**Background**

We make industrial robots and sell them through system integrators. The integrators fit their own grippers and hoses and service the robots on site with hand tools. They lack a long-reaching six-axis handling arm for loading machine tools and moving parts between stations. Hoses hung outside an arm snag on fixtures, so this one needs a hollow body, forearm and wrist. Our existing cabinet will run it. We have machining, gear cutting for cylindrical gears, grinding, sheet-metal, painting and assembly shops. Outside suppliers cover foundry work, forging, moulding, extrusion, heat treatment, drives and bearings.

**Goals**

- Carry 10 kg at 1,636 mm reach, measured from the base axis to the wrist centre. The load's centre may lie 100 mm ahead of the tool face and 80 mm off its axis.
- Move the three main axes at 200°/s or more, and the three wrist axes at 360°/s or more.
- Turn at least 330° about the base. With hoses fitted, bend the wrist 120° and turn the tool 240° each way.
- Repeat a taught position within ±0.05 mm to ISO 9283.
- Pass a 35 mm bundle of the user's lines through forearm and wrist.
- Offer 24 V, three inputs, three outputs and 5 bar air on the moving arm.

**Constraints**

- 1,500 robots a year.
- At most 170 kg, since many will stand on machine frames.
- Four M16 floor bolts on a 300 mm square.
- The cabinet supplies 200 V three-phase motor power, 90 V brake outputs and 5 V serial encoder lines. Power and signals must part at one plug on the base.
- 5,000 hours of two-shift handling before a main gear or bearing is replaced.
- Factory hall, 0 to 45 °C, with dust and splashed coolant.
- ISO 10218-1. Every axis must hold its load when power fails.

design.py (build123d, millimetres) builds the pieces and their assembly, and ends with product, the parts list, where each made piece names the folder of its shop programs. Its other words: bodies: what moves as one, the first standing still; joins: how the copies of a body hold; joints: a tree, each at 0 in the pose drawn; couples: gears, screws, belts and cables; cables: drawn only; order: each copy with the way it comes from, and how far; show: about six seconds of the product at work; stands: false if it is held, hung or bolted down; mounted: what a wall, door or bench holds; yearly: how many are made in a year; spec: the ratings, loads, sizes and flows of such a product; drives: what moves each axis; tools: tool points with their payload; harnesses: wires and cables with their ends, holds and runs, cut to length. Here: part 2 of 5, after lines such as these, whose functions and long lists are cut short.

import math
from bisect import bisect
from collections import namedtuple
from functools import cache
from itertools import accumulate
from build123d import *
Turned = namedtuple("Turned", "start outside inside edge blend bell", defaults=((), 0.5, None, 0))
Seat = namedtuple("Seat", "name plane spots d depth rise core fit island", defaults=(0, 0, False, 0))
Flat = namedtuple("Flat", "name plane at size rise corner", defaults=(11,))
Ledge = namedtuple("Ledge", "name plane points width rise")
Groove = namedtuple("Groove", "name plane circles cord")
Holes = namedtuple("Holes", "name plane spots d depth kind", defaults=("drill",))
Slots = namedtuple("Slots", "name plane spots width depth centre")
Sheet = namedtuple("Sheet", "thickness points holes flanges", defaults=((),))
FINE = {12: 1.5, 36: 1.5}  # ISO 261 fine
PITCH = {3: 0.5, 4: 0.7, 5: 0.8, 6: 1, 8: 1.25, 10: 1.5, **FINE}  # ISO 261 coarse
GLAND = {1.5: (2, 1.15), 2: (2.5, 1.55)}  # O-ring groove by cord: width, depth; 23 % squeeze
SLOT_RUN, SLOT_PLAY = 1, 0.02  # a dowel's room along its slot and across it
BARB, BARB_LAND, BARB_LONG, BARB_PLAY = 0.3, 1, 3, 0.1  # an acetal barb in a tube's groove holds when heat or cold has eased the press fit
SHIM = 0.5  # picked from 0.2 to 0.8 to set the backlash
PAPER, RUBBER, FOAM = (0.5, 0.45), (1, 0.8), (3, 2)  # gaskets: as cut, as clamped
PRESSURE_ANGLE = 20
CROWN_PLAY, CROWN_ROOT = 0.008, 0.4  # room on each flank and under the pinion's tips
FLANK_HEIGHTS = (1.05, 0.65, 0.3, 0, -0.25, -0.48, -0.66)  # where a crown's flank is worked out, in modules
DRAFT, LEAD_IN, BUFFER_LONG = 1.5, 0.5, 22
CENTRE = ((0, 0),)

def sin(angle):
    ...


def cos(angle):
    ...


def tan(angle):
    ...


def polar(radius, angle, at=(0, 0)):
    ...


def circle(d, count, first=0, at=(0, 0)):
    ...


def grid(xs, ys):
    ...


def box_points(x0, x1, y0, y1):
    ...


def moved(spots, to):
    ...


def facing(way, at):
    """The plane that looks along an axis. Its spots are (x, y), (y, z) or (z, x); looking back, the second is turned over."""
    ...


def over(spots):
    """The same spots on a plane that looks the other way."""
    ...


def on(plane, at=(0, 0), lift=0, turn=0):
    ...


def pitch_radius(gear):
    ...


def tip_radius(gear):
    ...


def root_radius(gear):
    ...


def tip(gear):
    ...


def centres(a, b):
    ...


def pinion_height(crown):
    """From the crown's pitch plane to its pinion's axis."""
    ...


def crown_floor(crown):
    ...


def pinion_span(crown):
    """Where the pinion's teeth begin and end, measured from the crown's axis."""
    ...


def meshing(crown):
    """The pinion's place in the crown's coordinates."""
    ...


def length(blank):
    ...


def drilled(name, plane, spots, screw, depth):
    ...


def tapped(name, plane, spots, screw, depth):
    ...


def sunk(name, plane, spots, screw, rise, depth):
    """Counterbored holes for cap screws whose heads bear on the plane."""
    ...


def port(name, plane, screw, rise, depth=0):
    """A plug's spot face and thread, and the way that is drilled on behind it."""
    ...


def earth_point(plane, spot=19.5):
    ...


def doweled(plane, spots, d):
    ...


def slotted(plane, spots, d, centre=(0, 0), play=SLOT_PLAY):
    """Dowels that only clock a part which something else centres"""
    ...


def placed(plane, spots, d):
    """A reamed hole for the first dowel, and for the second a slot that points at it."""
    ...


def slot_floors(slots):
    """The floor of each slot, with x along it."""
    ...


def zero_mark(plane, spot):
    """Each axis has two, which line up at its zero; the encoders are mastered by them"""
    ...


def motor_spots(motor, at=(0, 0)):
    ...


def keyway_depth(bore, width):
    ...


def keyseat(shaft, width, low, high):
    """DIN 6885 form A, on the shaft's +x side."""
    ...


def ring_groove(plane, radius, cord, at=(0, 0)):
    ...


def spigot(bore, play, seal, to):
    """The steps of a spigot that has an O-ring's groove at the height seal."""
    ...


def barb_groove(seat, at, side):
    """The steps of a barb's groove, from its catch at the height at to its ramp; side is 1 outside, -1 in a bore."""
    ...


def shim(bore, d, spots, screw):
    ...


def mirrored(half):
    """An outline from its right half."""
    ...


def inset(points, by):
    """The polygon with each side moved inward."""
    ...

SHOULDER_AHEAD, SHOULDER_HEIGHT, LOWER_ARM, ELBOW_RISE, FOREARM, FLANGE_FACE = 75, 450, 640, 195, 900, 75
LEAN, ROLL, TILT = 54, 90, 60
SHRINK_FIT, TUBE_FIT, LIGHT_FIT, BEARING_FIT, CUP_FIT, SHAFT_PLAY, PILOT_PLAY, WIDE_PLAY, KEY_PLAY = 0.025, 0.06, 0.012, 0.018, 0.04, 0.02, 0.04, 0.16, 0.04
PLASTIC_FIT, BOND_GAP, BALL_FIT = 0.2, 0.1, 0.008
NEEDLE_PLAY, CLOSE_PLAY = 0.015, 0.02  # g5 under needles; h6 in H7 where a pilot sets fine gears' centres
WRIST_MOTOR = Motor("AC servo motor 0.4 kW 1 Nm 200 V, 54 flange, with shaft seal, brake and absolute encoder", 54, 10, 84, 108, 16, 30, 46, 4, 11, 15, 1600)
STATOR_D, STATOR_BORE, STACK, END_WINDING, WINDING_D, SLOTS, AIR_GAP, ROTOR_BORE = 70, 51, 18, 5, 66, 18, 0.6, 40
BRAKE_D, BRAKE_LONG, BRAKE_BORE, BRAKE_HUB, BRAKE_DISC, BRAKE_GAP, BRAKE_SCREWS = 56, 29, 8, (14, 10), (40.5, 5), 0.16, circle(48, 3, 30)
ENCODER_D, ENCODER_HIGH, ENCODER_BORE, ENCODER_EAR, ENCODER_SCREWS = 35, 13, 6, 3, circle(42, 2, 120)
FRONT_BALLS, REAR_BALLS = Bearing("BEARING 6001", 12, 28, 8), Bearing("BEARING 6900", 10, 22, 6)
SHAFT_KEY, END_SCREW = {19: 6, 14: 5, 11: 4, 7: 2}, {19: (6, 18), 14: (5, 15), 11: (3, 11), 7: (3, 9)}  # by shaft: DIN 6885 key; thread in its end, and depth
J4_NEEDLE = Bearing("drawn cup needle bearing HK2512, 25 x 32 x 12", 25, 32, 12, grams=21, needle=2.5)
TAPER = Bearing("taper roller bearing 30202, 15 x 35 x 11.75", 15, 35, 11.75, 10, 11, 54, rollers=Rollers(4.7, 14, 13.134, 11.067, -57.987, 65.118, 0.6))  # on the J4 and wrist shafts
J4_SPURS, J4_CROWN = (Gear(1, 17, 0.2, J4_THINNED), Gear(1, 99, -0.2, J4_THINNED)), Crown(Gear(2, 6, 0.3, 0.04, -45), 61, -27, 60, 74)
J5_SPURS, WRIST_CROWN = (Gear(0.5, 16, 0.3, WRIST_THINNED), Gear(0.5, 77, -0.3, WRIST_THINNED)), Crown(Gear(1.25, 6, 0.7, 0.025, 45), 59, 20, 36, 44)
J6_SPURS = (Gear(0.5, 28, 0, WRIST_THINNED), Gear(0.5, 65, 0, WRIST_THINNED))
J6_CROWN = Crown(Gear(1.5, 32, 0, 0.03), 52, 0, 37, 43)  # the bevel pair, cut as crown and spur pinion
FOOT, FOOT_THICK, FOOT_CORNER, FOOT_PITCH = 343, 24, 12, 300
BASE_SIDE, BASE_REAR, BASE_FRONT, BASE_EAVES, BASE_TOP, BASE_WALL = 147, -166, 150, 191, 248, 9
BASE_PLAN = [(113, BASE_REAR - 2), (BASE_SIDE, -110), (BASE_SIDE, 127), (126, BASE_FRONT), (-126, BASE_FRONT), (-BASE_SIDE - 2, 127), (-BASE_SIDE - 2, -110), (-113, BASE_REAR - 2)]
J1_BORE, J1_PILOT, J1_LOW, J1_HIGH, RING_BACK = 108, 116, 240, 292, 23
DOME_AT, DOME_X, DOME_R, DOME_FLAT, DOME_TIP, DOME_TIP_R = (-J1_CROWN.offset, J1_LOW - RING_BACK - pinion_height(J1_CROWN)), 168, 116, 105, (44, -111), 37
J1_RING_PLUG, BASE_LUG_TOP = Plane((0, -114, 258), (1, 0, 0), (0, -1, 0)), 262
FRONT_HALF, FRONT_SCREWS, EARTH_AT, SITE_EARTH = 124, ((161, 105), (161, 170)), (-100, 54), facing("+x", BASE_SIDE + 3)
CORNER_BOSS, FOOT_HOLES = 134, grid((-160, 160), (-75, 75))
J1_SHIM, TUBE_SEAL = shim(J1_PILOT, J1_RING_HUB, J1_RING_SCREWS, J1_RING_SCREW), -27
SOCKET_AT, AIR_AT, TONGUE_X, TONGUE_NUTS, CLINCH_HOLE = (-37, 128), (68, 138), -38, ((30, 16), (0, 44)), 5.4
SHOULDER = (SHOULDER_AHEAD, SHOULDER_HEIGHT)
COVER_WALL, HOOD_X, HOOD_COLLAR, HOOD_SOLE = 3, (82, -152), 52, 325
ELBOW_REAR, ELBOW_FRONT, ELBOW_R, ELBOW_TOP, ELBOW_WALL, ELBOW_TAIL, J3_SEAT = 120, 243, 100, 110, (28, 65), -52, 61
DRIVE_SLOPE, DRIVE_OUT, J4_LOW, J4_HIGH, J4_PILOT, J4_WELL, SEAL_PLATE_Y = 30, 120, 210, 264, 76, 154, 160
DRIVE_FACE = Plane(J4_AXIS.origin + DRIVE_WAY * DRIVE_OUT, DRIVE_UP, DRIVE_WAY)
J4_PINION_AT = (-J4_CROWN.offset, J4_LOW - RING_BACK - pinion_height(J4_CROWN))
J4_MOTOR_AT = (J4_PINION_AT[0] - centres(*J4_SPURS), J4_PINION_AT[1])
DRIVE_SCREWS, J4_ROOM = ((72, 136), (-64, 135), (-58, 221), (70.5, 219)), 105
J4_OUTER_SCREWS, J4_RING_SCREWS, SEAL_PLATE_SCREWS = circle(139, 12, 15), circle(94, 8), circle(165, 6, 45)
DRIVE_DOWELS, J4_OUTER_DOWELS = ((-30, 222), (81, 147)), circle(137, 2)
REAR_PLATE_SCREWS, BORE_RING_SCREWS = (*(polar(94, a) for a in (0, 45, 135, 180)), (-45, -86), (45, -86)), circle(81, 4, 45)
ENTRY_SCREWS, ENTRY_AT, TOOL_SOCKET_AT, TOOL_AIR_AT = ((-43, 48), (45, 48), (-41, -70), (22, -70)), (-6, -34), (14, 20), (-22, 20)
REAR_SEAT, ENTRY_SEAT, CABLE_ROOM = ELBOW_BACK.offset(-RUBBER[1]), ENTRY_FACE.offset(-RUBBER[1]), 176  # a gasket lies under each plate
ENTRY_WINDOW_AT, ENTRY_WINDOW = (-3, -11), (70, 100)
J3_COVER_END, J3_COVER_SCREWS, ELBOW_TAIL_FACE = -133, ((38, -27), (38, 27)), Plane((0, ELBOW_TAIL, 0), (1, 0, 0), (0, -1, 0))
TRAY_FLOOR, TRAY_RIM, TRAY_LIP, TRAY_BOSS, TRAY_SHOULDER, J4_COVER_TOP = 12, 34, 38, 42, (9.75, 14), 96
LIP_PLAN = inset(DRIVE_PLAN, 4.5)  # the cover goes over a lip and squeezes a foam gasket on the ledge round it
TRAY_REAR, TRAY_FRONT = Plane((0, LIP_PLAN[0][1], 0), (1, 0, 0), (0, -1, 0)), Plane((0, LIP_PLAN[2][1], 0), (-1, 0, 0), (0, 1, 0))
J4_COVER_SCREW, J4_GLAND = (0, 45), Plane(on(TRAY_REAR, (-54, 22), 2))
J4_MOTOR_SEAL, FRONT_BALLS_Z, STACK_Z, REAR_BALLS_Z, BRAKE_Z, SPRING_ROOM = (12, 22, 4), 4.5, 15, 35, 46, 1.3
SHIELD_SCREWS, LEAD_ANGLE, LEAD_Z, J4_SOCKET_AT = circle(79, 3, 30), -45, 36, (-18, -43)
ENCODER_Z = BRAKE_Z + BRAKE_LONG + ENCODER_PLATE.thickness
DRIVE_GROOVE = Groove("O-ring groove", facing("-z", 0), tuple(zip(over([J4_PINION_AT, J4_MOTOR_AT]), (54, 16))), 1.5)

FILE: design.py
DRIVE_HOUSING_CUTS = [
    Seat("joint face and spigot", facing("-z", 0), over([J4_PINION_AT]), 250, 0, 3, fit=True, island=J4_ROOM - WIDE_PLAY),
    Seat("inner bearing seat", facing("-z", -3), over([J4_PINION_AT]), TAPER.d - CUP_FIT, TRAY_SHOULDER[0] + 3, fit=True),
    Seat("shaft way, clocked in the next set-up", facing("-z", TRAY_SHOULDER[0]), over([J4_PINION_AT]), 30, 6, 0.5, fit=True),
    *placed(facing("-z", 0), over(DRIVE_DOWELS), 6),
    Seat("motor pinion clearance", facing("-z", 0), over([J4_MOTOR_AT]), 26, 0, 3),
    DRIVE_GROOVE,
    Ledge("cover ledge", facing("+z", TRAY_RIM - FOAM[1]), LIP_PLAN, 8, 21),
    Seat("boss end", facing("+z", TRAY_BOSS), (J4_PINION_AT,), 52, 0, 13),
    Seat("end shield face", facing("+z", TRAY_BOSS), (J4_MOTOR_AT,), 94, 0, 11, 56),
    Seat("outer bearing seat", facing("+z", TRAY_BOSS), (J4_PINION_AT,), TAPER.d - CUP_FIT, TRAY_BOSS - TRAY_SHOULDER[1], fit=True),
    Seat("stator seat", facing("+z", TRAY_BOSS), (J4_MOTOR_AT,), STATOR_D + BOND_GAP / 2, TRAY_BOSS - STACK_Z, fit=True),
    Seat("rotor room", facing("+z", STACK_Z), (J4_MOTOR_AT,), WINDING_D + 2, STACK_Z - FRONT_BALLS_Z - FRONT_BALLS.width),
    Seat("winding room", facing("+z", STACK_Z - END_WINDING - 1), (J4_MOTOR_AT,), WINDING_D + 2, 0, 4, island=38),
    Seat("motor bearing seat", facing("+z", FRONT_BALLS_Z + FRONT_BALLS.width), (J4_MOTOR_AT,), FRONT_BALLS.d, FRONT_BALLS.width, fit=True),
    Seat("motor seal seat", facing("+z", FRONT_BALLS_Z), (J4_MOTOR_AT,), J4_MOTOR_SEAL[1], FRONT_BALLS_Z + 0.5, 0.5, fit=True),
    Seat("lead notch", facing("+z", TRAY_BOSS), (polar(38, LEAD_ANGLE, J4_MOTOR_AT),), 13, 10),
    *sunk("screws", facing("+z", TRAY_FLOOR), DRIVE_SCREWS, 5, TRAY_LIP - TRAY_FLOOR, TRAY_FLOOR),
    tapped("end shield screws", facing("+z", TRAY_BOSS), moved(SHIELD_SCREWS, J4_MOTOR_AT), 4, 10),
    Seat("gland seat", J4_GLAND, CENTRE, 19, 0, 3),
    tapped("gland", J4_GLAND, CENTRE, 12, 9.5),
    *(tapped("cover screw", side.offset(0.1), (J4_COVER_SCREW,), 4, 9) for side in (TRAY_REAR, TRAY_FRONT))]
J4_COVER_CUTS = [cut for side in (TRAY_REAR, TRAY_FRONT) for cut in (
    Seat("screw seat", side.offset(2.5), (J4_COVER_SCREW,), 9, 0, 2), drilled("screw", side.offset(2.5), (J4_COVER_SCREW,), 4, 3))]
J3_COVER_CUTS = [drilled("screws", ELBOW_TAIL_FACE.offset(COVER_WALL + 1), J3_COVER_SCREWS, 6, 5), Seat("screw seats", ELBOW_TAIL_FACE.offset(2.7), J3_COVER_SCREWS, 13, 0, 1),
                 Flat("slot for the plugs", facing("+y", 48), (0, -39), (26, 164), 9, 7)]
J4_SEAL = (75, 95, 8)
J4_RING = Turned(SHIM - RING_BACK, [(108, -11), (2 * J4_CROWN.outer, J4_CROWN.pinion.m)], [(J4_PILOT, -4), (2 * J4_CROWN.inner, J4_CROWN.pinion.m)])
J4_RING_CUTS = sunk("screws", facing("+z", -10.5), circle(94, 8, -DRIVE_SLOPE), 6, 6.5, 12.5)
J4_SHIM = shim(J4_PILOT, 108, J4_RING_CUTS[0].spots, 6)
J4_PASSAGE, LINER_END, LINER_FLANGE, LINER_SCREWS = 70, 292, 8, circle(106, 3, 15)
J4_TUBE = Turned(-30, [*spigot(J4_PILOT, PILOT_PLAY, TUBE_SEAL, -21), (J4_PILOT + TUBE_FIT, -4), (80, -1), (J4_SEAL[0], 26), ((J4_SEAL[0], 72), 30)], [(J4_PASSAGE, 30)], 0.3)  # the cone leads into the seal
J4_LINER = Turned(SEAL_PLATE_Y - 5 - LINER_FLANGE, [(116, SEAL_PLATE_Y - 5), (80 - WIDE_PLAY, SEAL_PLATE_Y - 4), (J4_PASSAGE - 1, LINER_END)], [(66, LINER_END - 6), ((66, 67.6), LINER_END)], 0.3, bell=LINER_FLANGE)
J4_LINER_CUTS = sunk("screws", facing("-z", J4_LINER.start + 4.5), LINER_SCREWS, 4, 4.5, 3.5)
J4_WHEEL_SPAN, J4_THREAD = (105, 115), (15, 1, 145.5, 153)
J4_PINION = Turned(pinion_span(J4_CROWN)[0], [(tip(J4_CROWN.pinion), pinion_span(J4_CROWN)[1]), (13, 77), ((13, 16), 87), (J4_NEEDLE.bore - NEEDLE_PLAY, J4_WHEEL_SPAN[0]), (tip(J4_SPURS[1]), J4_WHEEL_SPAN[1]),
                                              (21, 118), (15 + BEARING_FIT, 142.5), (13.4, J4_THREAD[2]), J4_THREAD[::3]])
J4_MOTOR_TEETH, J4_MOTOR_END, J4_MOTOR_SHOULDER = (-16.2, -4), 7, -2  # the pinion slides on with retaining compound and is clamped to the shaft's shoulder, 2 clear of housing and seal
J4_MOTOR_KEY, BRAKE_KEY = (SHAFT_KEY[J4_MOTOR_END], -14, -4), (2, BRAKE_Z + 1, BRAKE_Z + 9)
J4_MOTOR_PINION = Turned(J4_MOTOR_TEETH[0], [(tip(J4_SPURS[0]), J4_MOTOR_TEETH[1]), (14.5, J4_MOTOR_SHOULDER)], [(J4_MOTOR_END, J4_MOTOR_SHOULDER)], 0.3)
J4_MOTOR_SHAFT = Turned(J4_MOTOR_TEETH[0] + 0.2, [
    (J4_MOTOR_END - SHAFT_PLAY, J4_MOTOR_SHOULDER), ((10.8, FRONT_BALLS.bore), -0.5), (FRONT_BALLS.bore + BALL_FIT, FRONT_BALLS_Z + FRONT_BALLS.width), (16, STACK_Z - 1.5), (ROTOR_BORE + 3, STACK_Z),
    (ROTOR_BORE - 0.03, STACK_Z + STACK), (13, REAR_BALLS_Z), (REAR_BALLS.bore + BALL_FIT, BRAKE_Z), (BRAKE_BORE + BALL_FIT, BRAKE_Z + BRAKE_HUB[1]),
    (7.5, ENCODER_Z + 1), (ENCODER_BORE - CLOSE_PLAY, ENCODER_Z + 7)], (), 0.3)
J4_MOTOR_SHAFT_CUTS = [tapped("end screw", facing("-z", J4_MOTOR_SHAFT.start), CENTRE, *END_SCREW[J4_MOTOR_END]), keyseat(J4_MOTOR_END, *J4_MOTOR_KEY), keyseat(BRAKE_BORE, *BRAKE_KEY)]
J4_END_SHIELD = Turned(REAR_BALLS_Z, [(30, TRAY_BOSS - 2), (STATOR_D, TRAY_BOSS), (88, BRAKE_Z)], [(REAR_BALLS.d + CLOSE_PLAY, REAR_BALLS_Z + REAR_BALLS.width + SPRING_ROOM), (16, BRAKE_Z)], 0.3)  # its top is the brake's friction face
J4_END_SHIELD_CUTS = [*(Flat("flat", facing("+z", TRAY_BOSS - 0.5), (side * 48, 0), (20, 70), 5, 7) for side in (-1, 1)),
                      drilled("screws", facing("+z", BRAKE_Z), SHIELD_SCREWS, 4, 4), tapped("brake screws", facing("-z", TRAY_BOSS - 2), over(BRAKE_SCREWS), 3, 7)]
SPIGOT_SEAL = -2.3
SEAL_PLATE = Turned(-5, [*spigot(J4_WELL, WIDE_PLAY, SPIGOT_SEAL, 0), (175, 5)], [(J4_SEAL[1], 3), (80, 5)], 0.3)
SEAL_PLATE_TIE = polar(72, -45)
SEAL_PLATE_CUTS = [drilled("screws", facing("+z", 5), SEAL_PLATE_SCREWS, 5, 5), tapped("tie mount and liner", facing("+z", 5), (SEAL_PLATE_TIE, *LINER_SCREWS), 4, 5.5)]
REAR_PLATE = Sheet(3, [(-58, -102, 4), (54, -102, 4), (99, -28, 95), (99, 41, 95), (55, 85, 30), (37, 109, 3), (-37, 109, 3), (-55, 85, 30), (-99, 41, 95), (-99, -28, 95)],
                   [(REAR_PLATE_SCREWS, 4.5), (CENTRE, 64), (BORE_RING_SCREWS, CLINCH_HOLE)])
REAR_GASKET = Sheet(RUBBER[0], REAR_PLATE.points, [(REAR_PLATE_SCREWS, 4.5), (CENTRE, CABLE_ROOM)])
BORE_RING, BUSH_GASKET = Turned(0, [(94, 6)], [(72.4, 2 + RUBBER[1]), (68, 6)], 0.3), Sheet(RUBBER[0], 71.5, [(CENTRE, 64)])
PIPE_D, PIPE_BORE, PIPE_SEAL = 45, 41, (45, 52, 4)  # the closed way for the user's hoses; it is pressed into its bush and stands with the elbow
BUSH_BARB, PIPE_GROOVE = PIPE_D - 2 * BARB, barb_groove(PIPE_D, ELBOW_REAR, 1)
PIPE_BUSH = Turned(-9, [(63, 3 + RUBBER[1]), (72, 5 + RUBBER[1]), (67.6, 9)],
                   [(PIPE_D - PLASTIC_FIT, -BARB_LONG), ((PIPE_D - PLASTIC_FIT, BUSH_BARB), -BARB_LAND), (BUSH_BARB, 0), (PIPE_D - PLASTIC_FIT, 4), (PIPE_BORE, 6), ((PIPE_BORE, 56), 9)], 0.3)
BORE_RING_CUTS = sunk("screws", facing("+z", 3), BORE_RING_SCREWS, 4, 3, 3)
ENTRY_PLATE = Sheet(2, [(-49, 55, 4), (-47, -77, 4), (28, -77, 4), (51, -25, 20), (51, 55, 4)], [(ENTRY_SCREWS, 4.5), ((ENTRY_AT,), 42), ((TOOL_SOCKET_AT,), 24.5), ((TOOL_AIR_AT,), 14.5)])


def entry_window(grow=0):
    u, v = (size / 2 + grow for size in ENTRY_WINDOW)
    return [(*p, 11 + grow) for p in moved(box_points(-u, u, -v, v), ENTRY_WINDOW_AT)]


ENTRY_GASKET = Sheet(RUBBER[0], ENTRY_PLATE.points, [(ENTRY_SCREWS, 4.5), (CENTRE, entry_window())])

# ---------------------------------------------------------------- wrist: J5 along z through the origin, the side arm below it
HEAD_SOLE, J5_SEAT, J5_PITCH_Z, J6_PITCH_Z, BARREL_SOLE, BARREL, J5_WELL = -52, -68, -77, -93, -105, 110, 90
WRIST_ROOT, WRIST_BORE, DECK, J5_PILOT_SEAL = -138, 57, -29, J5_SEAT - 2
J5_RING_PLACE = Plane((0, 0, J5_PITCH_Z), (0, -1, 0), (0, 0, -1)).location
J6_RING_PLACE = Plane((0, 0, J6_PITCH_Z), (0, -1, 0), (0, 0, 1)).location
WRIST_SHAFTS = tuple((p.X, p.Z) for p in ((place * meshing(WRIST_CROWN)).position for place in (J5_RING_PLACE, J6_RING_PLACE)))
WRIST_MOTORS = tuple((math.copysign(27.5, x), z + math.sqrt(centres(*J5_SPURS) ** 2 - (27.5 - abs(x)) ** 2)) for x, z in WRIST_SHAFTS)
J5_OUTER_SCREWS, J5_RING_SCREWS, J6_OUTER_SCREWS, FLANGE_SCREWS = circle(99, 8), circle(63, 6), circle(95.5, 8, 22.5), circle(68, 8, 22.5)
ROOT_FACE = Plane((0, WRIST_ROOT, 0), (1, 0, 0), (0, -1, 0))
ROOT_UPPER, ROOT_LOWER, ROOT_DOWELS = ((-27.5, -38), (27.5, -38)), ((-47, -105.5), (47, -105.5)), ((-48, -64), (48, -64))
PINION_CUPS, CROSS_CUPS = (63, 130), (57.25, 63.25)  # the backs of the bearing cups along the shafts
SPUR_ROOM_Z, SPUR_ROOM_HALF, SPUR_ROOM_CORNER = (-105.5, -60), 41, 19
WRIST_PLUGS = {name: Plane((x, -57.5, BARREL_SOLE - 3.5), (1, 0, 0), (0, 0, -1)) for name, x in (("wrist inlet", -23), ("wrist outlet", 23))}
SIDE_ARM_ROWS = [(-140, 58, -115, -47, 12), (-108, 57.4, -113.8, -54, 13), (-90, 57, -113, -60, 12), (-62, 56.4, -111, -61, 11), (-30, 55.6, -108.5, -64, 7), (56, 54, -106.5, -66.5, 5)]
WAIST = [(-126, 6), (-94, -13, 12), (-62, -13, 12), (-27, 6)]
SIDE_ARM_CUTS = [
    Seat("cap face", facing("-z", BARREL_SOLE), CENTRE, BARREL + 3, 0, 7),
    Seat("gear room", facing("-z", BARREL_SOLE), CENTRE, J5_WELL, 42, fit=True),
    drilled("bearing screws", facing("-z", BARREL_SOLE), J5_OUTER_SCREWS, 4, 41),
    Seat("bearing face", facing("+z", J5_SEAT), CENTRE, BARREL + 3, 0, 8, J5_WELL),
    zero_mark(facing("+z", -60.7), (0, -61)),
    Seat("bearing pilot", facing("+z", J5_SEAT), CENTRE, J5_WELL, 4, 0, J5_WELL - 1, True),
    *(cut for name, plane in WRIST_PLUGS.items() for cut in port(name, plane, 6, 7)),
    Flat("root face", ROOT_FACE, (0, -72), (136, 108), 3),
    Seat("bearing bores", ROOT_FACE, WRIST_SHAFTS, TAPER.d, SHIM - WRIST_ROOT - PINION_CUPS[0], fit=True),
    Holes("pinion ways", ROOT_FACE.offset(WRIST_ROOT + PINION_CUPS[0]), WRIST_SHAFTS, 22, 33),
    drilled("upper screws", ROOT_FACE, ROOT_UPPER, 6, 12),
    tapped("lower screws", ROOT_FACE, ROOT_LOWER, 6, 14),
    tapped("preload rings", ROOT_FACE, WRIST_SHAFTS, 36, 8.5),
    doweled(ROOT_FACE, ROOT_DOWELS, 4),
    Flat("screw face", facing("+z", -46), (0, WRIST_ROOT + 20), (136, 22), 17, 10.5)]
WRIST_CAP = Turned(-5, [*spigot(J5_WELL, PILOT_PLAY, SPIGOT_SEAL, 0), (BARREL, 5), ((BARREL, BARREL - 4), 8)], (), 0.3)
WRIST_CAP_CUTS = [Seat("screw room", facing("-z", WRIST_CAP.start), CENTRE, 80, 9), *sunk("screws", facing("+z", 3.5), J5_OUTER_SCREWS, 4, 5, 4)]
PRELOAD_THREAD = (36, FINE[36], 2, 7.5)  # the ring presses the rear cup; a pin spanner sets it, thread locker keeps it
PRELOAD_RING = Turned(0, [(34, PRELOAD_THREAD[2]), PRELOAD_THREAD[::3]], [(29, 2), (22, PRELOAD_THREAD[3])], 0.3)
PRELOAD_RING_CUTS = [Holes("spanner holes", facing("+z", PRELOAD_THREAD[3]), circle(28.5, 2), 3, 3.5)]
WRIST_GASKET = Sheet(PAPER[0], mirrored([(57, -114, 11), (57, -58, 4), (53, -50, 4), (53, -31, 7)]), [(CENTRE, mirrored([(SPUR_ROOM_HALF, z, SPUR_ROOM_CORNER) for z in SPUR_ROOM_Z])), (ROOT_UPPER + ROOT_LOWER, 6.6), (ROOT_DOWELS, 4.5)])
MOTOR_GASKET = Sheet(PAPER[0], mirrored([(26.5, -26.5, 9), (26.5, 26.5, 9)]), [(CENTRE, WRIST_MOTOR.pilot + 0.5), (motor_spots(WRIST_MOTOR), 4.5)])
WRIST_WHEEL_SPAN, WRIST_WHEEL_BORE, WRIST_KEY, WRIST_TEETH_SPAN = (142, 148), 12, (4, 132, 146), (23, 30.5)
WRIST_PINION = Turned(pinion_span(WRIST_CROWN)[0], [(tip(WRIST_CROWN.pinion), pinion_span(WRIST_CROWN)[1]), (9.2, 45), ((9.2, 12.2), 54.5), (TAPER.bore + BEARING_FIT, PINION_CUPS[0] + TAPER.width),
                                                    (20, PINION_CUPS[1] - TAPER.width), (TAPER.bore + BEARING_FIT, PINION_CUPS[1]), (WRIST_WHEEL_BORE + LIGHT_FIT, WRIST_WHEEL_SPAN[1] - 0.2)], (), 0.2)
WRIST_PINION_CUTS = [tapped("end screw", facing("+z", length(WRIST_PINION)[1]), CENTRE, 4, 11), keyseat(WRIST_WHEEL_BORE, *WRIST_KEY)]
J5_WHEEL, J6_WHEEL = (Turned(PINION_CUPS[1], [(20, WRIST_WHEEL_SPAN[0]), (tip(spurs[1]), WRIST_WHEEL_SPAN[1])], [(WRIST_WHEEL_BORE, WRIST_WHEEL_SPAN[1])], 0.2) for spurs in (J5_SPURS, J6_SPURS))
SLEEVE_D, SLEEVE_SPAN = 23, (3.5, 17.5)
J5_MOTOR_PINION, J6_MOTOR_PINION = (Turned(SLEEVE_SPAN[0], [(SLEEVE_D, SLEEVE_SPAN[1]), (neck, WRIST_TEETH_SPAN[0]), (tip(spurs[0]), WRIST_TEETH_SPAN[1])], (), 0.2) for spurs, neck in ((J5_SPURS, 7), (J6_SPURS, 12)))

# Nothing is pressed through the motor's bearings: the pinion slides on, an end screw clamps it, and retaining compound fills the play of seat and key.
SLEEVE_CUTS = [Seat("shaft seat", facing("-z", SLEEVE_SPAN[0]), CENTRE, WRIST_MOTOR.shaft, WRIST_MOTOR.reach - SLEEVE_SPAN[0], fit=True),
               Flat("keyway", facing("-z", WRIST_MOTOR.reach - 1), (5.5, 0), (7, SHAFT_KEY[WRIST_MOTOR.shaft] + WIDE_PLAY), WRIST_MOTOR.reach - 1 - SLEEVE_SPAN[0], 1.9),
               Holes("centre screw", facing("-z", WRIST_MOTOR.reach), CENTRE, 3.2, WRIST_TEETH_SPAN[1] + 1 - WRIST_MOTOR.reach)]
WRIST_TIPS = WRIST_CROWN.pinion.m
J5_RING = Turned(-30.5, [(46 - PILOT_PLAY, SHIM - 9), (76, -7.5), (82, -4.5), (2 * WRIST_CROWN.outer, WRIST_TIPS)],
                 [(TAPER.d - CUP_FIT, J5_PITCH_Z + CROSS_CUPS[0]), (30, J5_PITCH_Z + CROSS_CUPS[1]), (TAPER.d - CUP_FIT, -2), (2 * WRIST_CROWN.inner, WRIST_TIPS)], 0.3)
J5_RING_CUTS = sunk("screws", facing("+z", -6.2), circle(63, 6, 30), 4, 4.2, 3)
J5_SHIM = shim(46, 76, J5_RING_CUTS[0].spots, 4)
J6_RING = Turned(-9, [(78, -5), (2 * WRIST_CROWN.outer, WRIST_TIPS), (28, 17)], [(TAPER.bore, 17)], 0.3)
J6_WEB = 7  # a stud in the shaft's end draws the ring on; a bridge on two screws pulls it off, to change the shims behind it
J6_RING_CUTS = [tapped("puller threads", facing("-z", J6_RING.start), circle(44, 2, 90), 6, J6_WEB + 1), Seat("recess", facing("+z", J6_RING.start + J6_WEB), CENTRE, 2 * WRIST_CROWN.inner, 0, 4, island=29)]
J6_SHAFT_TEETH, J6_KEY = (37, 43), (5, 79, 99)
J6_SHAFT = Turned(J6_SHAFT_TEETH[0], [(tip(J6_CROWN.pinion), J6_SHAFT_TEETH[1]), (21, CROSS_CUPS[0] - TAPER.width), (TAPER.bore + LIGHT_FIT, 101.8)], (), 0.3)
J6_SHAFT_CUTS = [tapped("end screw", facing("+z", length(J6_SHAFT)[1]), CENTRE, 5, 12), keyseat(TAPER.bore, *J6_KEY)]
SPACER_SPAN = (CROSS_CUPS[0] - TAPER.width + TAPER.cone, CROSS_CUPS[1] + TAPER.width - TAPER.cone)
J6_SPACER = Turned(SPACER_SPAN[0], [(20, SPACER_SPAN[1])], [(TAPER.bore + 0.1, SPACER_SPAN[1])], 0.3)  # between the cones; ground to the measured pair to set their preload

# ---------------------------------------------------------------- head: J6 along y
HEAD_D, HEAD_REAR, HEAD_FRONT, HEAD_FLOOR, J6_WELL, J6_HIGH, J6_SEAL = 103, 6, 50, 14, 88, 64, (60, 68, 4)
HEAD_END, J6_PILOT_SEAL = HEAD_FRONT - SHIM, HEAD_FRONT - 3.5
HEAD_FACE, J6_SHIM = facing("+y", HEAD_END), shim(J6_WELL, HEAD_D, J6_OUTER_SCREWS, 3)
HEAD_GROOVE, J6_GROOVE = ring_groove(facing("-z", HEAD_SOLE), 36.25, 1.5), ring_groove(facing("-z", -26), 38, 1.5)
HEAD_DOWEL, FLANGE_DOWEL, HEAD_PLUG = ((0, -31.5),), (polar(34, 191),), Plane((0, 19.5, 51.5))
LINER_SEAT, LINER_BOSS = 62, -4
CONDUIT_D, CONDUIT_PITCH, CLAMP_FACE, CLAMP_SCREWS = 48, 6, facing("-y", LINER_BOSS), grid((-4,), (-38, 38))
CONDUIT_LINER = Turned(-1, [(LINER_SEAT + PLASTIC_FIT, HEAD_REAR), (WRIST_BORE - 2, 70)], [((55, CONDUIT_D + 0.3), 5), (CONDUIT_D + 0.3, 70)])  # it keeps the conduit's end clear of the turning flange
CONDUIT_CLAMP = Sheet(2, [(v, u, r) for u, v, r in mirrored([(21.7, 21.7, 21.6), (21.7, -16, 2), (43, -16, 4), (43, 32, 30)])], [(CLAMP_SCREWS, 4.5)])  # a fork in one corrugation holds the conduit to the head
HEAD_JIG = [tapped("clamp screws", CLAMP_FACE, CLAMP_SCREWS, 4, 8)]
J6_CROWN_PLACE = Plane((0, pinion_height(J6_CROWN), 0), (0, 0, -1), (0, -1, 0)).location
HEAD_CUTS = [
    Seat("sole", facing("-z", HEAD_SOLE), CENTRE, 130, 0, 4),
    Seat("pinion room", facing("-z", HEAD_SOLE), CENTRE, 54, 16, fit=True),
    tapped("ring screws", facing("-z", HEAD_SOLE), J5_RING_SCREWS, 4, 7.5),
    HEAD_GROOVE,
    slotted(facing("-z", HEAD_SOLE), over(HEAD_DOWEL), 4),
    Seat("bearing face", HEAD_FACE, CENTRE, 126, 0, 3),
    Seat("gear room", HEAD_FACE, CENTRE, J6_WELL, HEAD_END - HEAD_FLOOR, fit=True),
    Seat("seal seat", facing("+y", HEAD_FLOOR), CENTRE, J6_SEAL[1], J6_SEAL[2], fit=True),
    Seat("liner seat", facing("+y", CONDUIT_LINER.start), CENTRE, LINER_SEAT, 0, HEAD_FLOOR - J6_SEAL[2] - CONDUIT_LINER.start, fit=True),
    Seat("conduit way", facing("+y", CONDUIT_LINER.start), CENTRE, 56, 4),
    tapped("bearing screws", HEAD_FACE, J6_OUTER_SCREWS, 3, 9),
    Flat("equipment face", facing("+z", 56), (0, 32), (60, 54), 3),
    tapped("equipment holes", facing("+z", 56), ((-14, 32), (14, 32)), 5, 7),
    *port("oil vent", HEAD_PLUG, 6, 5),
    zero_mark(facing("+z", 56), (0, 45)),
    zero_mark(facing("+z", DECK), (0, -37))]
J6_CROWN_BLANK = Turned(-28.5, [(60 - PILOT_PLAY, -26), (81, -10), (2 * J6_CROWN.outer, J6_CROWN.pinion.m), (J6_SEAL[0], 14), ((J6_SEAL[0], 58.2), 17)], [(WRIST_BORE, 17)], 0.3)
J6_CROWN_CUTS = [tapped("flange screws", facing("-z", -26), FLANGE_SCREWS, 4, 11), J6_GROOVE, Seat("recess", facing("+z", -2.2), CENTRE, 2 * J6_CROWN.inner, 0, 4, island=61)]
TOOL_FLANGE = Turned(J6_HIGH - 2.5, [(60 - PILOT_PLAY, J6_HIGH), (86, 71), (80, FLANGE_FACE)], [(WRIST_BORE, FLANGE_FACE)], 0.3)
TOOL_FLANGE_CUTS = [*sunk("screws", facing("+z", 70.5), FLANGE_SCREWS, 4, 4.5, 6.5), tapped("tool screws", facing("+z", FLANGE_FACE), circle(68, 8), 4, 13),
                    Holes("tool dowel", facing("+z", FLANGE_FACE), (polar(36, 10),), 3, 6, "ream"), slotted(facing("-z", J6_HIGH), over(FLANGE_DOWEL), 4), zero_mark(facing("+x", 43.2), (0, 67.5))]

# ---------------------------------------------------------------- forearm: J4 along y, measured from J3
TUBE_D, HOUSING_REAR, HOUSING_END, KEEL, MOTOR_WALL, BULKHEAD = 116, 459, FOREARM + WRIST_ROOT - PAPER[1], -115, 728, 600
MOTOR_PAD_HALF = 49.5  # the motors' gaskets seal on this pad all round their screws, whose holes open into the oil
HOUSING_ROWS = [(HOUSING_REAR, 62), (600, 63.5), (720, 63), (HOUSING_END + 2, 59)]
TUBE_WALL, SEAM_SLOPE, SEAM_END = 4.5, 8, 745
SEAM = Plane((0, 605, -78), (1, 0, 0), (0, -sin(SEAM_SLOPE), -cos(SEAM_SLOPE)))
FOREARM_COVER_SCREWS = (*grid((-57, 57), (130,)), *grid((-59, 59), (0,)), *grid((-56.5, 56.5), (-131,)))
FOREARM_END, FOREARM_PAD = facing("+y", HOUSING_END), Plane((0, 528, -40), (0, 1, 0), (0, 0, -1))
FOREARM_EARTH, FOREARM_GROOVES = Plane(on(FOREARM_PAD, (32, 0))), [ring_groove(facing("-y", J4_HIGH), radius, 1.5) for radius in (41.25, 52.5)]
COVER_EDGE = [p for (u, v), half in zip(FOREARM_COVER_SCREWS[1::2], (62, 63.2, 61.4)) for p in ((half, v + 2.3), (u - 2.3, v + 2.3, 2.2), (u - 2.3, v - 2.3, 2.2), (half, v - 2.3))]
COVER_GASKET = Sheet(RUBBER[0], mirrored([(61.8, 139, 2), *COVER_EDGE[:8], (62.7, -116), *COVER_EDGE[8:], (61, -137)]),
                     [(CENTRE, mirrored([(57.2, 121, 4), (58.4, 10), (53.4, 5), (53.4, -5), (58.4, -10), (57.8, -124.5, 5)]))])
FOREARM_DOWEL, NECK_END, BULKHEAD_FACE = (polar(47, 22.5),), 286, BULKHEAD + 6
# The conduit's tail slides in a guide in the forearm. From the pose drawn, J5 pushes it 22 in when straight and draws it 143 out at 140 degrees; a clip in its last corrugation stops at the bush
GUIDE_D, GUIDE_BORE, GUIDE_SPAN, GUIDE_SEAT, CONDUIT_END, CONDUIT_DRAW = 56, PIPE_SEAL[1], (380, BULKHEAD_FACE - 3), (515, 562), 790, 150
GUIDE_WAY, SOCKET_SPIGOT = 51, 10
SOCKET_BARB, SOCKET_CATCH = GUIDE_BORE + 2 * BARB, GUIDE_SPAN[0] + 6.5
GUIDE_GROOVE = barb_groove(GUIDE_BORE, SOCKET_CATCH, -1)
CONDUIT_GUIDE = Turned(GUIDE_SPAN[0], [((GUIDE_D - 1, GUIDE_D), GUIDE_SPAN[0] + 1), (GUIDE_D, GUIDE_SPAN[1] - 1), ((GUIDE_D, GUIDE_D - 1), GUIDE_SPAN[1])],
                       [((GUIDE_BORE + 1, GUIDE_BORE), GUIDE_SPAN[0] + 1), *GUIDE_GROOVE, (GUIDE_BORE, GUIDE_SPAN[0] + SOCKET_SPIGOT + PIPE_SEAL[2]), (GUIDE_WAY, GUIDE_SPAN[1] - 17.5),
                        (GUIDE_BORE, GUIDE_SPAN[1] - 1), ((GUIDE_BORE, GUIDE_BORE + 1), GUIDE_SPAN[1])], 0)  # both ends are bored
CONDUIT_BUSH = Turned(BULKHEAD_FACE - 20, [(GUIDE_BORE - WIDE_PLAY, GUIDE_SPAN[1]), (GUIDE_D - WIDE_PLAY, BULKHEAD_FACE)], [(CONDUIT_D + 0.6, BULKHEAD - 2), ((CONDUIT_D + 0.6, 52), BULKHEAD_FACE)], 0.3)
CLIP_Y, BUSH_SCREWS = CONDUIT_BUSH.start - CONDUIT_DRAW, grid((-4,), (-34, 34))
CONDUIT_CLIP = Sheet(2, GUIDE_WAY - 0.6, [(CENTRE, 43.2), (CENTRE, box_points(15, 35, -4, 4))])
PIPE_SOCKET = Turned(GUIDE_SPAN[0] - 20, [((PIPE_D + 2, GUIDE_D), GUIDE_SPAN[0] - 3), (GUIDE_D, GUIDE_SPAN[0]), (GUIDE_BORE + PLASTIC_FIT / 2, SOCKET_CATCH), (SOCKET_BARB, SOCKET_CATCH + BARB_LAND),
                                          ((SOCKET_BARB, GUIDE_BORE - 0.4), GUIDE_SPAN[0] + SOCKET_SPIGOT)], [(PIPE_D + 0.3, GUIDE_SPAN[0] + SOCKET_SPIGOT)], 0.3)  # it turns on the pipe
PIPE_END = length(PIPE_SOCKET)[1] + PIPE_SEAL[2] + 4
THROUGH_PIPE = Turned(ELBOW_REAR - 4, [((PIPE_D - 2, PIPE_D), ELBOW_REAR - 2), *PIPE_GROOVE, (PIPE_D, PIPE_END - 2), ((PIPE_D, PIPE_D - 2), PIPE_END)], [(PIPE_BORE, PIPE_END)], 0)
FOREARM_JIG = [tapped("bush screws", facing("+y", BULKHEAD_FACE), BUSH_SCREWS, 4, 8)]


def turned_round(spots):
    """Spots (x, z) of the wrist's root, as the forearm's end has them."""
    return tuple(s[::-1] for s in spots)


WRIST_MOTOR_SCREWS = turned_round([s for at in WRIST_MOTORS for s in motor_spots(WRIST_MOTOR, at)])
FOREARM_CUTS = [
    Flat("cover face", SEAM, (0, 4), (160, 290), 3),
    tapped("cover screws", SEAM, FOREARM_COVER_SCREWS, 4, 10),
    Flat("motor face", facing("-z", -33.5), (0, 15 - MOTOR_WALL - PAPER[1]), (116, 30), 66, 8.2),
    Seat("tie mount seat", FOREARM_PAD, CENTRE, 32, 0, 3),
    tapped("tie mount", FOREARM_PAD, CENTRE, 4, 5.5),
    *earth_point(FOREARM_EARTH),
    zero_mark(facing("-z", -TUBE_D / 2 - 0.2), (0, -280)),
    Seat("flange and spigot", facing("-y", J4_HIGH), CENTRE, 130, 0, 4, fit=True, island=J4_PILOT - PILOT_PLAY),
    slotted(facing("-y", J4_HIGH), over(FOREARM_DOWEL), 4),
    Seat("liner way", facing("-y", J4_HIGH - 4), CENTRE, J4_PASSAGE + 1, NECK_END - J4_HIGH + 5, 0, J4_PASSAGE - 4),
    Seat("guide seat", facing("-y", GUIDE_SEAT[1]), CENTRE, GUIDE_D + BOND_GAP, BULKHEAD_FACE + 1 - GUIDE_SEAT[1], GUIDE_SEAT[1] - GUIDE_SEAT[0], GUIDE_D - 5, True),
    tapped("ring screws", facing("-y", J4_HIGH), J4_RING_SCREWS, 6, 16),
    *FOREARM_GROOVES,
    Flat("wrist face", FOREARM_END, (-72, 0), (110, 140), 3),
    Flat("gear room", FOREARM_END.offset(-12), (sum(SPUR_ROOM_Z) / 2, 0), (SPUR_ROOM_Z[1] - SPUR_ROOM_Z[0], 2 * SPUR_ROOM_HALF), 12, SPUR_ROOM_CORNER),
    Seat("shaft screw clearance", FOREARM_END.offset(-12), turned_round(WRIST_SHAFTS), 11, 2.5),
    Seat("motor pilots", FOREARM_END, turned_round(WRIST_MOTORS), WRIST_MOTOR.pilot, 35, fit=True),
    *sunk("motor screws", facing("+y", 740), WRIST_MOTOR_SCREWS, 4, 22, 12),
    tapped("upper wrist screws", FOREARM_END, turned_round(ROOT_UPPER), 6, 13),
    drilled("lower wrist screws", FOREARM_END, turned_round(ROOT_LOWER), 6, 19),
    *placed(FOREARM_END, turned_round(ROOT_DOWELS), 4),
    *(Flat("wrist screw seat", facing("-z", -99), (side * 53, 7 - 748), (31, 14), 17.5, 4.2) for side in (-1, 1))]
FOREARM_COVER_CUTS = [Flat("joint face", Plane(SEAM.offset(RUBBER[1]).origin, (1, 0, 0), -SEAM.z_dir), (0, 0), (150, 310), 4),
                      *(Flat("screw notch", SEAM.offset(6), (u + math.copysign(4, u), v), (18, 11), 34 if v == 0 else 14, 5.2) for u, v in FOREARM_COVER_SCREWS),
                      drilled("screws", SEAM.offset(6), FOREARM_COVER_SCREWS, 4, 6)]

# ---------------------------------------------------------------- the links as they stand
ARM = Plane((0, *SHOULDER), (0, -sin(LEAN), cos(LEAN)), (1, 0, 0)).location
ELBOW = Pos((ARM * Pos(LOWER_ARM, 0, 0)).position)
FORE = ELBOW * Pos(0, 0, ELBOW_RISE)
WRIST = FORE * Pos(0, FOREARM, 0)
HEAD = WRIST * Rot(0, 0, -TILT)
DRIVE = ELBOW * DRIVE_FACE.location


# ---------------------------------------------------------------- features
def outline(points, corner=0):
    """A polygon with round corners; a third number at a point is its own radius."""
    with BuildSketch() as sketch:
        area = sum(a[0] * b[1] - a[1] * b[0] for a, b in zip(points, [*points[1:], points[0]]))
        Polygon(*[p[:2] for p in (points if area > 0 else points[::-1])], align=None)
        for p in points:
            if radius := p[2] if len(p) > 2 else corner:
                fillet(sketch.vertices().sort_by_distance((*p[:2], 0))[0], radius)
    return sketch.sketch.face()


def prism(plane, face, height, taper=0):
    with BuildPart() as part:
        extrude(plane * face, amount=height, dir=plane.z_dir, taper=taper)
    return part.part


def lofted(*sections, ruled=True):
    return Solid.make_loft([face.outer_wire() for face in sections], ruled)


def spun(points, plane=Plane.XY, corner=0):
    """A body of revolution about the plane's normal, from points (radius, height, corner radius)."""
    with BuildPart() as part:
        revolve(Plane.XZ * outline(points, corner), Axis.Z)
    return plane * part.part


def rod(plane, d, low, high, at=(0, 0)):
    return Solid.make_cylinder(d / 2, high - low, Plane(plane.from_local_coords((*at, low)), plane.x_dir, plane.z_dir))


def boss(plane, d, height, at=(0, 0), draft=2 * DRAFT):
    return Solid.make_cone(d / 2, d / 2 - height * tan(draft), height, Plane(plane.from_local_coords((*at, 0)), plane.x_dir, plane.z_dir))


def contour(start, steps, edge, side):
    """Points (radius, z) along the steps, with a chamfer on each outer corner; side is 1 outside, -1 in a bore."""
    ends = [d if isinstance(d, tuple) else (d, d) for d, _ in steps]
    points, z = [], start
    for k, ((d0, d1), (_, to)) in enumerate(zip(ends, steps)):
        first = d0 == d1 and (k == 0 or side * (d0 - ends[k - 1][1]) > 3 * edge)
        last = d0 == d1 and (k == len(steps) - 1 or side * (d1 - ends[k + 1][0]) > 3 * edge)
        points += [(d0 / 2 - side * edge, z), (d0 / 2, z + edge)] if first else [(d0 / 2, z)]
        points += [(d1 / 2, to - edge), (d1 / 2 - side * edge, to)] if last else [(d1 / 2, to)]
        z = to
    return [p for p, q in zip(points, [None, *points]) if p != q]


def turned(blank):
    bore = contour(blank.start, blank.inside, blank.edge, -1) if blank.inside else [(0, blank.start), (0, blank.outside[-1][1])]
    if blank.bell:
        bore[:2] = [(bore[1][0], blank.start, blank.bell)]
    outer = [(r, *blank.blend) if blank.blend and z == blank.blend[0] else (r, z) for r, z in contour(blank.start, blank.outside, blank.edge, 1)]
    return spun(outer + bore[::-1])


def pilot(holes):
    """Diameter and depth of the drill under a tap or reamer."""
    if holes.kind == "tap":
        return holes.d - PITCH[holes.d], holes.depth + 3 * PITCH[holes.d]
    return (holes.d - 0.2, holes.depth + 1) if holes.kind == "ream" else (holes.d, holes.depth)


def belt(circles, grow=0):
    (a, big), (b, small) = circles[0], circles[-1]
    if a == b:
        return Wire.make_circle(big + grow, Plane((*a, 0)))
    way, spread = math.degrees(math.atan2(b[1] - a[1], b[0] - a[0])), math.degrees(math.acos((big - small) / math.dist(a, b)))
    ends = [[polar(radius + grow, way + angle, at) for angle in angles] for at, radius, angles in ((a, big, (spread, 180, -spread)), (b, small, (-spread, 0, spread)))]
    return Wire([edge for arc, other in (ends, ends[::-1]) for edge in (Edge.make_three_point_arc(*arc), Edge.make_line(arc[-1], other[0]))])


def cutters(cut):
    if isinstance(cut, Groove):
        width, depth = GLAND[cut.cord]
        return [prism(cut.plane.offset(-depth), Face(belt(cut.circles, width / 2), [belt(cut.circles, -width / 2)]), depth)]
    if isinstance(cut, Ledge):
        return [prism(cut.plane, pierced(inset(cut.points, -cut.width), [(CENTRE, cut.points)]), cut.rise)]
    if isinstance(cut, Slots):
        return [prism(floor, Face(belt([((way * SLOT_RUN / 2, 0), cut.width / 2) for way in (-1, 1)])), cut.depth) for floor in slot_floors(cut)]
    if isinstance(cut, Flat):
        (x, y), (w, h) = cut.at, cut.size
        return [prism(cut.plane, outline(box_points(x - w / 2, x + w / 2, y - h / 2, y + h / 2), cut.corner), cut.rise)]
    if isinstance(cut, Seat) and cut.fit and not cut.rise:
        tool = spun([(0, -cut.depth), (cut.d / 2, -cut.depth), (cut.d / 2, -LEAD_IN), (cut.d / 2 + LEAD_IN, 0), (0, 0)])
    elif isinstance(cut, Seat) and cut.fit and cut.island:
        tool = spun([(cut.island / 2, 0), (cut.d / 2, 0), (cut.d / 2, cut.rise), (cut.island / 2 - LEAD_IN, cut.rise), (cut.island / 2, cut.rise - LEAD_IN)])
    elif isinstance(cut, Seat):
        tool = spun(box_points(cut.island / 2, cut.d / 2, -cut.depth, cut.rise))
    else:
        d, depth = pilot(cut)
        step = [(cut.d / 2, -cut.depth), (d / 2, -cut.depth)] if d != cut.d else []
        tool = spun([(0, 0), (cut.d / 2, 0), *step, (d / 2, -depth), (0, -depth - d / 2 / tan(70))])
    return [cut.plane.location * Pos(*spot) * tool for spot in cut.spots]


def machine(cuts):
    """Takes the features off the part that is being built."""
    if cuts:
        add([tool for cut in cuts for tool in cutters(cut)], mode=Mode.SUBTRACT)


def threads(cuts, thickness=None):
    return [{"male": False, "d": c.d, "pitch": PITCH[c.d], "from": c.plane.from_local_coords((*s, 0)), "to": c.plane.from_local_coords((*s, -(thickness or c.depth)))}
            for c in cuts if isinstance(c, Holes) and c.kind == "tap" for s in c.spots]


def male_thread(d, pitch, start, end):
    return [{"male": True, "d": d, "pitch": pitch, "from": [0, 0, start], "to": [0, 0, end]}]


# ---------------------------------------------------------------- gear teeth
def half_tooth(gear, radius):
    """Half the angle that a tooth takes up at this radius, in radians."""
    angle = math.atan(tan(PRESSURE_ANGLE) / cos(gear.helix))
    there = math.acos(min(pitch_radius(gear) * math.cos(angle) / radius, 1))
    thick = gear.m * (math.pi / 2 + 2 * gear.shift * tan(PRESSURE_ANGLE)) / cos(gear.helix) - gear.thinned
    return thick / 2 / pitch_radius(gear) + math.tan(angle) - angle - math.tan(there) + there


def twist(gear):
    """Radians that the teeth wind in a millimetre."""
    return tan(gear.helix) / pitch_radius(gear)


def tooth_gaps(gear, low, high):
    """What the hob takes out between two heights. At low, a tooth points along x."""
    root, tip = root_radius(gear), tip_radius(gear) + 0.1 * gear.m
    foot = max(root, pitch_radius(gear) * math.cos(math.atan(tan(PRESSURE_ANGLE) / cos(gear.helix))))
    radii = [foot + (tip - foot) * share for share in (0, 0.15, 0.4, 0.7, 1)]
    point = lambda r, side: Vector(*polar(r, 180 / gear.z + side * (180 / gear.z - math.degrees(half_tooth(gear, r)))), low)
    edges = [Edge.make_spline([point(r, side) for r in radii]) if gear.z < 20 else Edge.make_three_point_arc(*(point(r, side) for r in radii[::2])) for side in (-1, 1)]
    edges += [Edge.make_line(point(root, side), point(foot, side)) for side in (-1, 1) if foot > root]
    edges += [Edge.make_three_point_arc(point(r, -1), (*polar(r, 180 / gear.z), low), point(r, 1)) for r in (root, tip)]
    face, way = Face(Wire(edges)), Vector(0, 0, high - low)
    gap = Solid.extrude_linear_with_rotation(face, (0, 0, low), way, math.degrees(twist(gear) * way.Z)) if gear.helix else Solid.extrude(face, way)
    return [Rot(0, 0, 360 * k / gear.z) * gap for k in range(gear.z)]


def crown_flank(crown, radius, height, way):
    """A point on one side of a crown's gap: the limit of the room that a tooth of its pinion sweeps."""
    gear, drop, swept = crown.pinion, pinion_height(crown) - height, []
    play = CROWN_PLAY / radius / cos(gear.helix - math.degrees(math.asin(crown.offset / radius))) / cos(PRESSURE_ANGLE)
    for j in range(-40, 41):
        side = math.sqrt(tip_radius(gear) ** 2 - drop ** 2) * j / 40
        angle = math.asin((crown.offset + side) / radius)
        turn = math.atan2(side, drop) - twist(gear) * (radius * math.cos(angle) - pinion_span(crown)[0])
        swept.append(way * angle + (half_tooth(gear, math.hypot(side, drop)) - way * turn) * gear.z / crown.z)
    return Vector(*polar(radius, math.degrees(way * (max(swept) + play))), height)


@cache
def crown_sections(crown):
    """Upright sections through one gap, from the inside out. Each has both flanks, from top to root."""
    spans, sections = 2 * math.ceil((crown.outer - crown.inner) / 4), []
    for k in range(spans + 1):
        radius = crown.inner - 1 + (crown.outer - crown.inner + 2) * k / spans
        pairs = [[[crown_flank(crown, r, share * crown.pinion.m, way) for r in (radius, radius - 0.2)] for share in FLANK_HEIGHTS] for way in (-1, 1)]
        a, b = (flank[0][0] for flank in pairs)
        normal = (b - a).cross(Vector(0, 0, 1))
        flanks = [[p + (q - p) * ((a - p).dot(normal) / (q - p).dot(normal)) for p, q in flank] for flank in pairs]
        sections.append([[*flank, Vector(flank[-1].X, flank[-1].Y, crown_floor(crown))] for flank in flanks])
    return sections


def crown_gaps(crown):
    gap = Solid.make_loft([Wire.make_polygon(left + right[::-1]) for left, right in crown_sections(crown)])
    return [Rot(0, 0, 360 * k / crown.z) * gap for k in range(crown.z)]


# ---------------------------------------------------------------- sculpted bodies
def section(x, y0, y1, z0, z1, n, mid, slope):
    """The outline across X at x: y0 to y1 wide at height mid, z0 to z1 high. n, above and below: 2 an ellipse, 6 nearly square. Both halves lean in from mid by slope, the draft."""
    y, half, edges = (y0 + y1) / 2, (y1 - y0) / 2, []
    for high, power in zip((z1 - mid, z0 - mid), n):
        lean = min(slope * abs(high), 0.6 * half)
        turns = [k * math.pi / 400 for k in range(401)]
        rise = [abs(math.sin(t)) ** (2 / power) if 0 < k < 400 else 0 for k, t in enumerate(turns)]
        fine = [Vector(x, y + (half - lean * r) * math.copysign(abs(math.cos(t)) ** (2 / power), math.cos(t)), mid + high * r) for t, r in zip(turns, rise)]
        run = [0, *accumulate((b - a).length for a, b in zip(fine, fine[1:]))]
        spots = [(bisect(run, s := run[-1] * k / 12) - 1, s) for k in range(1, 12)]
        points = [fine[0], *(fine[i] + (fine[i + 1] - fine[i]) * ((s - run[i]) / (run[i + 1] - run[i])) for i, s in spots), fine[-1]]
        ways = [Vector(0, -lean, way * high).normalized() * (run[-1] / 12) for way in (1, -1)]
        edges.append(Edge.make_spline(points, ways, parameters=list(range(13)), scale=False))
    return Wire(edges)


def even(rows):
    """Rows at even steps, on curves that pass through the given ones and never overshoot them: a loft through uneven sections bulges."""
    flat = [(*r[:5], *r[5], r[6]) for r in rows]
    steps = [math.hypot(b[0] - a[0], max(abs(v - u) for u, v in zip(a[1:5], b[1:5]))) for a, b in zip(flat, flat[1:])]
    rates = [[(v - u) / h for u, v in zip(a, b)] for a, b, h in zip(flat, flat[1:], steps)]
    slopes = [rates[0], *([2 * p * q / (p + q) if p * q > 0 else 0 for p, q in zip(a, b)] for a, b in zip(rates, rates[1:])), rates[-1]]
    out, count = [], 20
    for i in range(count):
        s, k = i * sum(steps) / (count - 1), 0
        while k < len(steps) - 1 and s > steps[k]:
            s, k = s - steps[k], k + 1
        t, h = s / steps[k], steps[k]
        r = [(1 + 2 * t) * (1 - t) ** 2 * a + t * (1 - t) ** 2 * h * p + t * t * (3 - 2 * t) * b + t * t * (t - 1) * h * q for a, b, p, q in zip(flat[k], flat[k + 1], slopes[k], slopes[k + 1])]
        out.append((*r[:5], (r[5], r[6]), r[7]))
    return out


def body(rows, wall=0):
    """A smooth solid along X through rows (x, y0, y1, z0, z1, n, mid); with wall, the room inside it."""
    rows = [(x, y0 + wall, y1 - wall, z0 + wall, z1 - wall, n, mid) for x, y0, y1, z0, z1, n, mid in rows]
    return Solid.make_loft([section(*row, tan(DRAFT)) for row in even(rows)])


def joined(bodies, less=(), within=None):
    with BuildPart() as part:
        for solid in bodies:
            add(solid)
        if within:
            add(within, mode=Mode.INTERSECT)
        for solid in less:
            add(solid, mode=Mode.SUBTRACT)
    return part.part


def slab(way, low, high, points, corner=0, taper=0):
    """An outline drawn out along an axis, from low to high, with its draft; its points are (x, y), (y, z) or (z, x)."""
    if high > low:
        return prism(facing("+" + way, low), outline(points, corner), high - low, taper)
    return prism(facing("-" + way, low), outline([(p[0], -p[1], *p[2:]) for p in points], corner), low - high, taper)


def arcs(radius, corners):
    """A circle in as many arcs as the outline that it is lofted to has sides."""
    angles = [math.degrees(math.atan2(y, x)) for x, y in corners]
    return Face(Wire([Edge.make_three_point_arc(polar(radius, a), polar(radius, a + (b - a) % 360 / 2), polar(radius, b)) for a, b in zip(angles, [*angles[1:], angles[0]])]))


def pear_corners(grow):
    way = math.degrees(math.atan2(DOME_TIP[1], DOME_TIP[0]))
    spread, top = math.degrees(math.acos((DOME_R - DOME_TIP_R) / math.hypot(*DOME_TIP))), math.degrees(math.asin((DOME_FLAT + grow) / (DOME_R + grow)))
    big, small = (lambda a: polar(DOME_R + grow, a)), (lambda a: polar(DOME_TIP_R + grow, a, DOME_TIP))
    return [big(way + spread), big(top), big(180 - top), big(way - spread), small(way - spread), small(way + spread)], [big(20), None, big(170), None, small(way), None]


def pear(grow=0):
    """The outline of the J1 gear case."""
    corners, middles = pear_corners(grow)
    return Face(Wire([Edge.make_three_point_arc(a, m, b) if m else Edge.make_line(a, b) for a, m, b in zip(corners, middles, [*corners[1:], corners[0]])]))


def pierced(points, holes):
    figure = lambda size, corner: outline(size, corner) if isinstance(size, list) else Face(Wire.make_circle(size / 2))
    face = figure(points, 0)
    for spots, size in holes:
        face = face.cut(*[Pos(*spot) * figure(size, 2) for spot in spots]).face()
    return face


def folded(sheet):
    """Sheet metal with its flanges; the inner bend radius is one thickness."""
    t = sheet.thickness
    with BuildPart() as part:
        extrude(pierced(sheet.points, sheet.holes), amount=t, dir=(0, 0, 1))
        for flange in sheet.flanges:
            along = Vector(flange.b) - Vector(flange.a)
            edge = Plane((*flange.a, t), along, (0, 0, -1))
            hinge = Axis((*flange.a, 2 * t), -along) if flange.angle > 0 else Axis((*flange.a, -t), along)
            revolve(Face(Wire.make_polygon([(*flange.a, 0), (*flange.b, 0), (*flange.b, t), (*flange.a, t)])), hinge, abs(flange.angle))
            add(prism(edge, pierced(flange.points, flange.holes), t).rotate(hinge, abs(flange.angle)))
    return part.part


def machined(blank, cuts=(), less=()):
    with BuildPart() as part:
        add(blank)
        for room in less:
            add(room, mode=Mode.SUBTRACT)
        machine(cuts)
    return part.part


def keyway(bore, width, low, high):
    return slab("z", low - 1, high + 1, box_points(0, keyway_depth(bore, width), -(width + KEY_PLAY) / 2, (width + KEY_PLAY) / 2))


def motor_keyway(motor, low, high):
    return keyway(motor.shaft, SHAFT_KEY[motor.shaft], low, high)


# ---------------------------------------------------------------- base and J1
def base_shell(wall, low, high, top_radius):
    plan = inset(BASE_PLAN, wall)
    sides = lambda points, z: Pos(0, 0, z) * Face(Wire.make_polygon(points))
    eaves = BASE_EAVES - wall / 2
    return [lofted(sides(inset(plan, (low - eaves) * tan(0.9)), low), sides(plan, eaves)), lofted(sides(plan, eaves), Pos(0, 0, high) * arcs(top_radius, plan))]

@cache
def base_outer():
    half, cut = FOOT / 2, FOOT / 2 - FOOT_CORNER
    with BuildPart() as part:
        add(slab("z", -3, FOOT_THICK, [(cut, -half), (half, -cut), (half, cut), (cut, half), (-cut, half), (-half, cut), (-half, -cut), (-cut, -half)], taper=1))
        for solid in base_shell(0, FOOT_THICK - 1, 240, 122):
            add(solid)
        add(boss(facing("+z", 225), 236, BASE_TOP + 3 - 225))
        add(lofted(Pos(0, 0, BASE_EAVES - 20) * outline(box_points(-125, 125, 40, BASE_FRONT + 0.2), 4), Pos(0, 0, 216) * outline(box_points(-123, 123, 70, BASE_FRONT - 0.7), 4)))
        add(slab("z", 214, BASE_LUG_TOP, box_points(-45, 45, 121, 148), 7, 3))
        add(slab("x", BASE_SIDE - 4, BASE_SIDE + 5, moved(box_points(-10, 10, -12, 12), EARTH_AT), 3))
        add(slab("z", 75, 120, box_points(BASE_SIDE - 9, 160, 106, CORNER_BOSS), 3))
        add(slab("z", BASE_EAVES, BASE_TOP - 4, box_points(85, 145, -14, 70), 6, 3))  # saddle over the needle bearing and the vent
        for side in (-1, 1):
            add(slab("z", FOOT_THICK - 1, 192, box_points(side * 104, side * 128, 142, 171), 4, 1))
        add(prism(Plane(on(facing("+x", 136), DOME_AT)), pear(), DOME_X + 2.5 - 136))
    return part.part
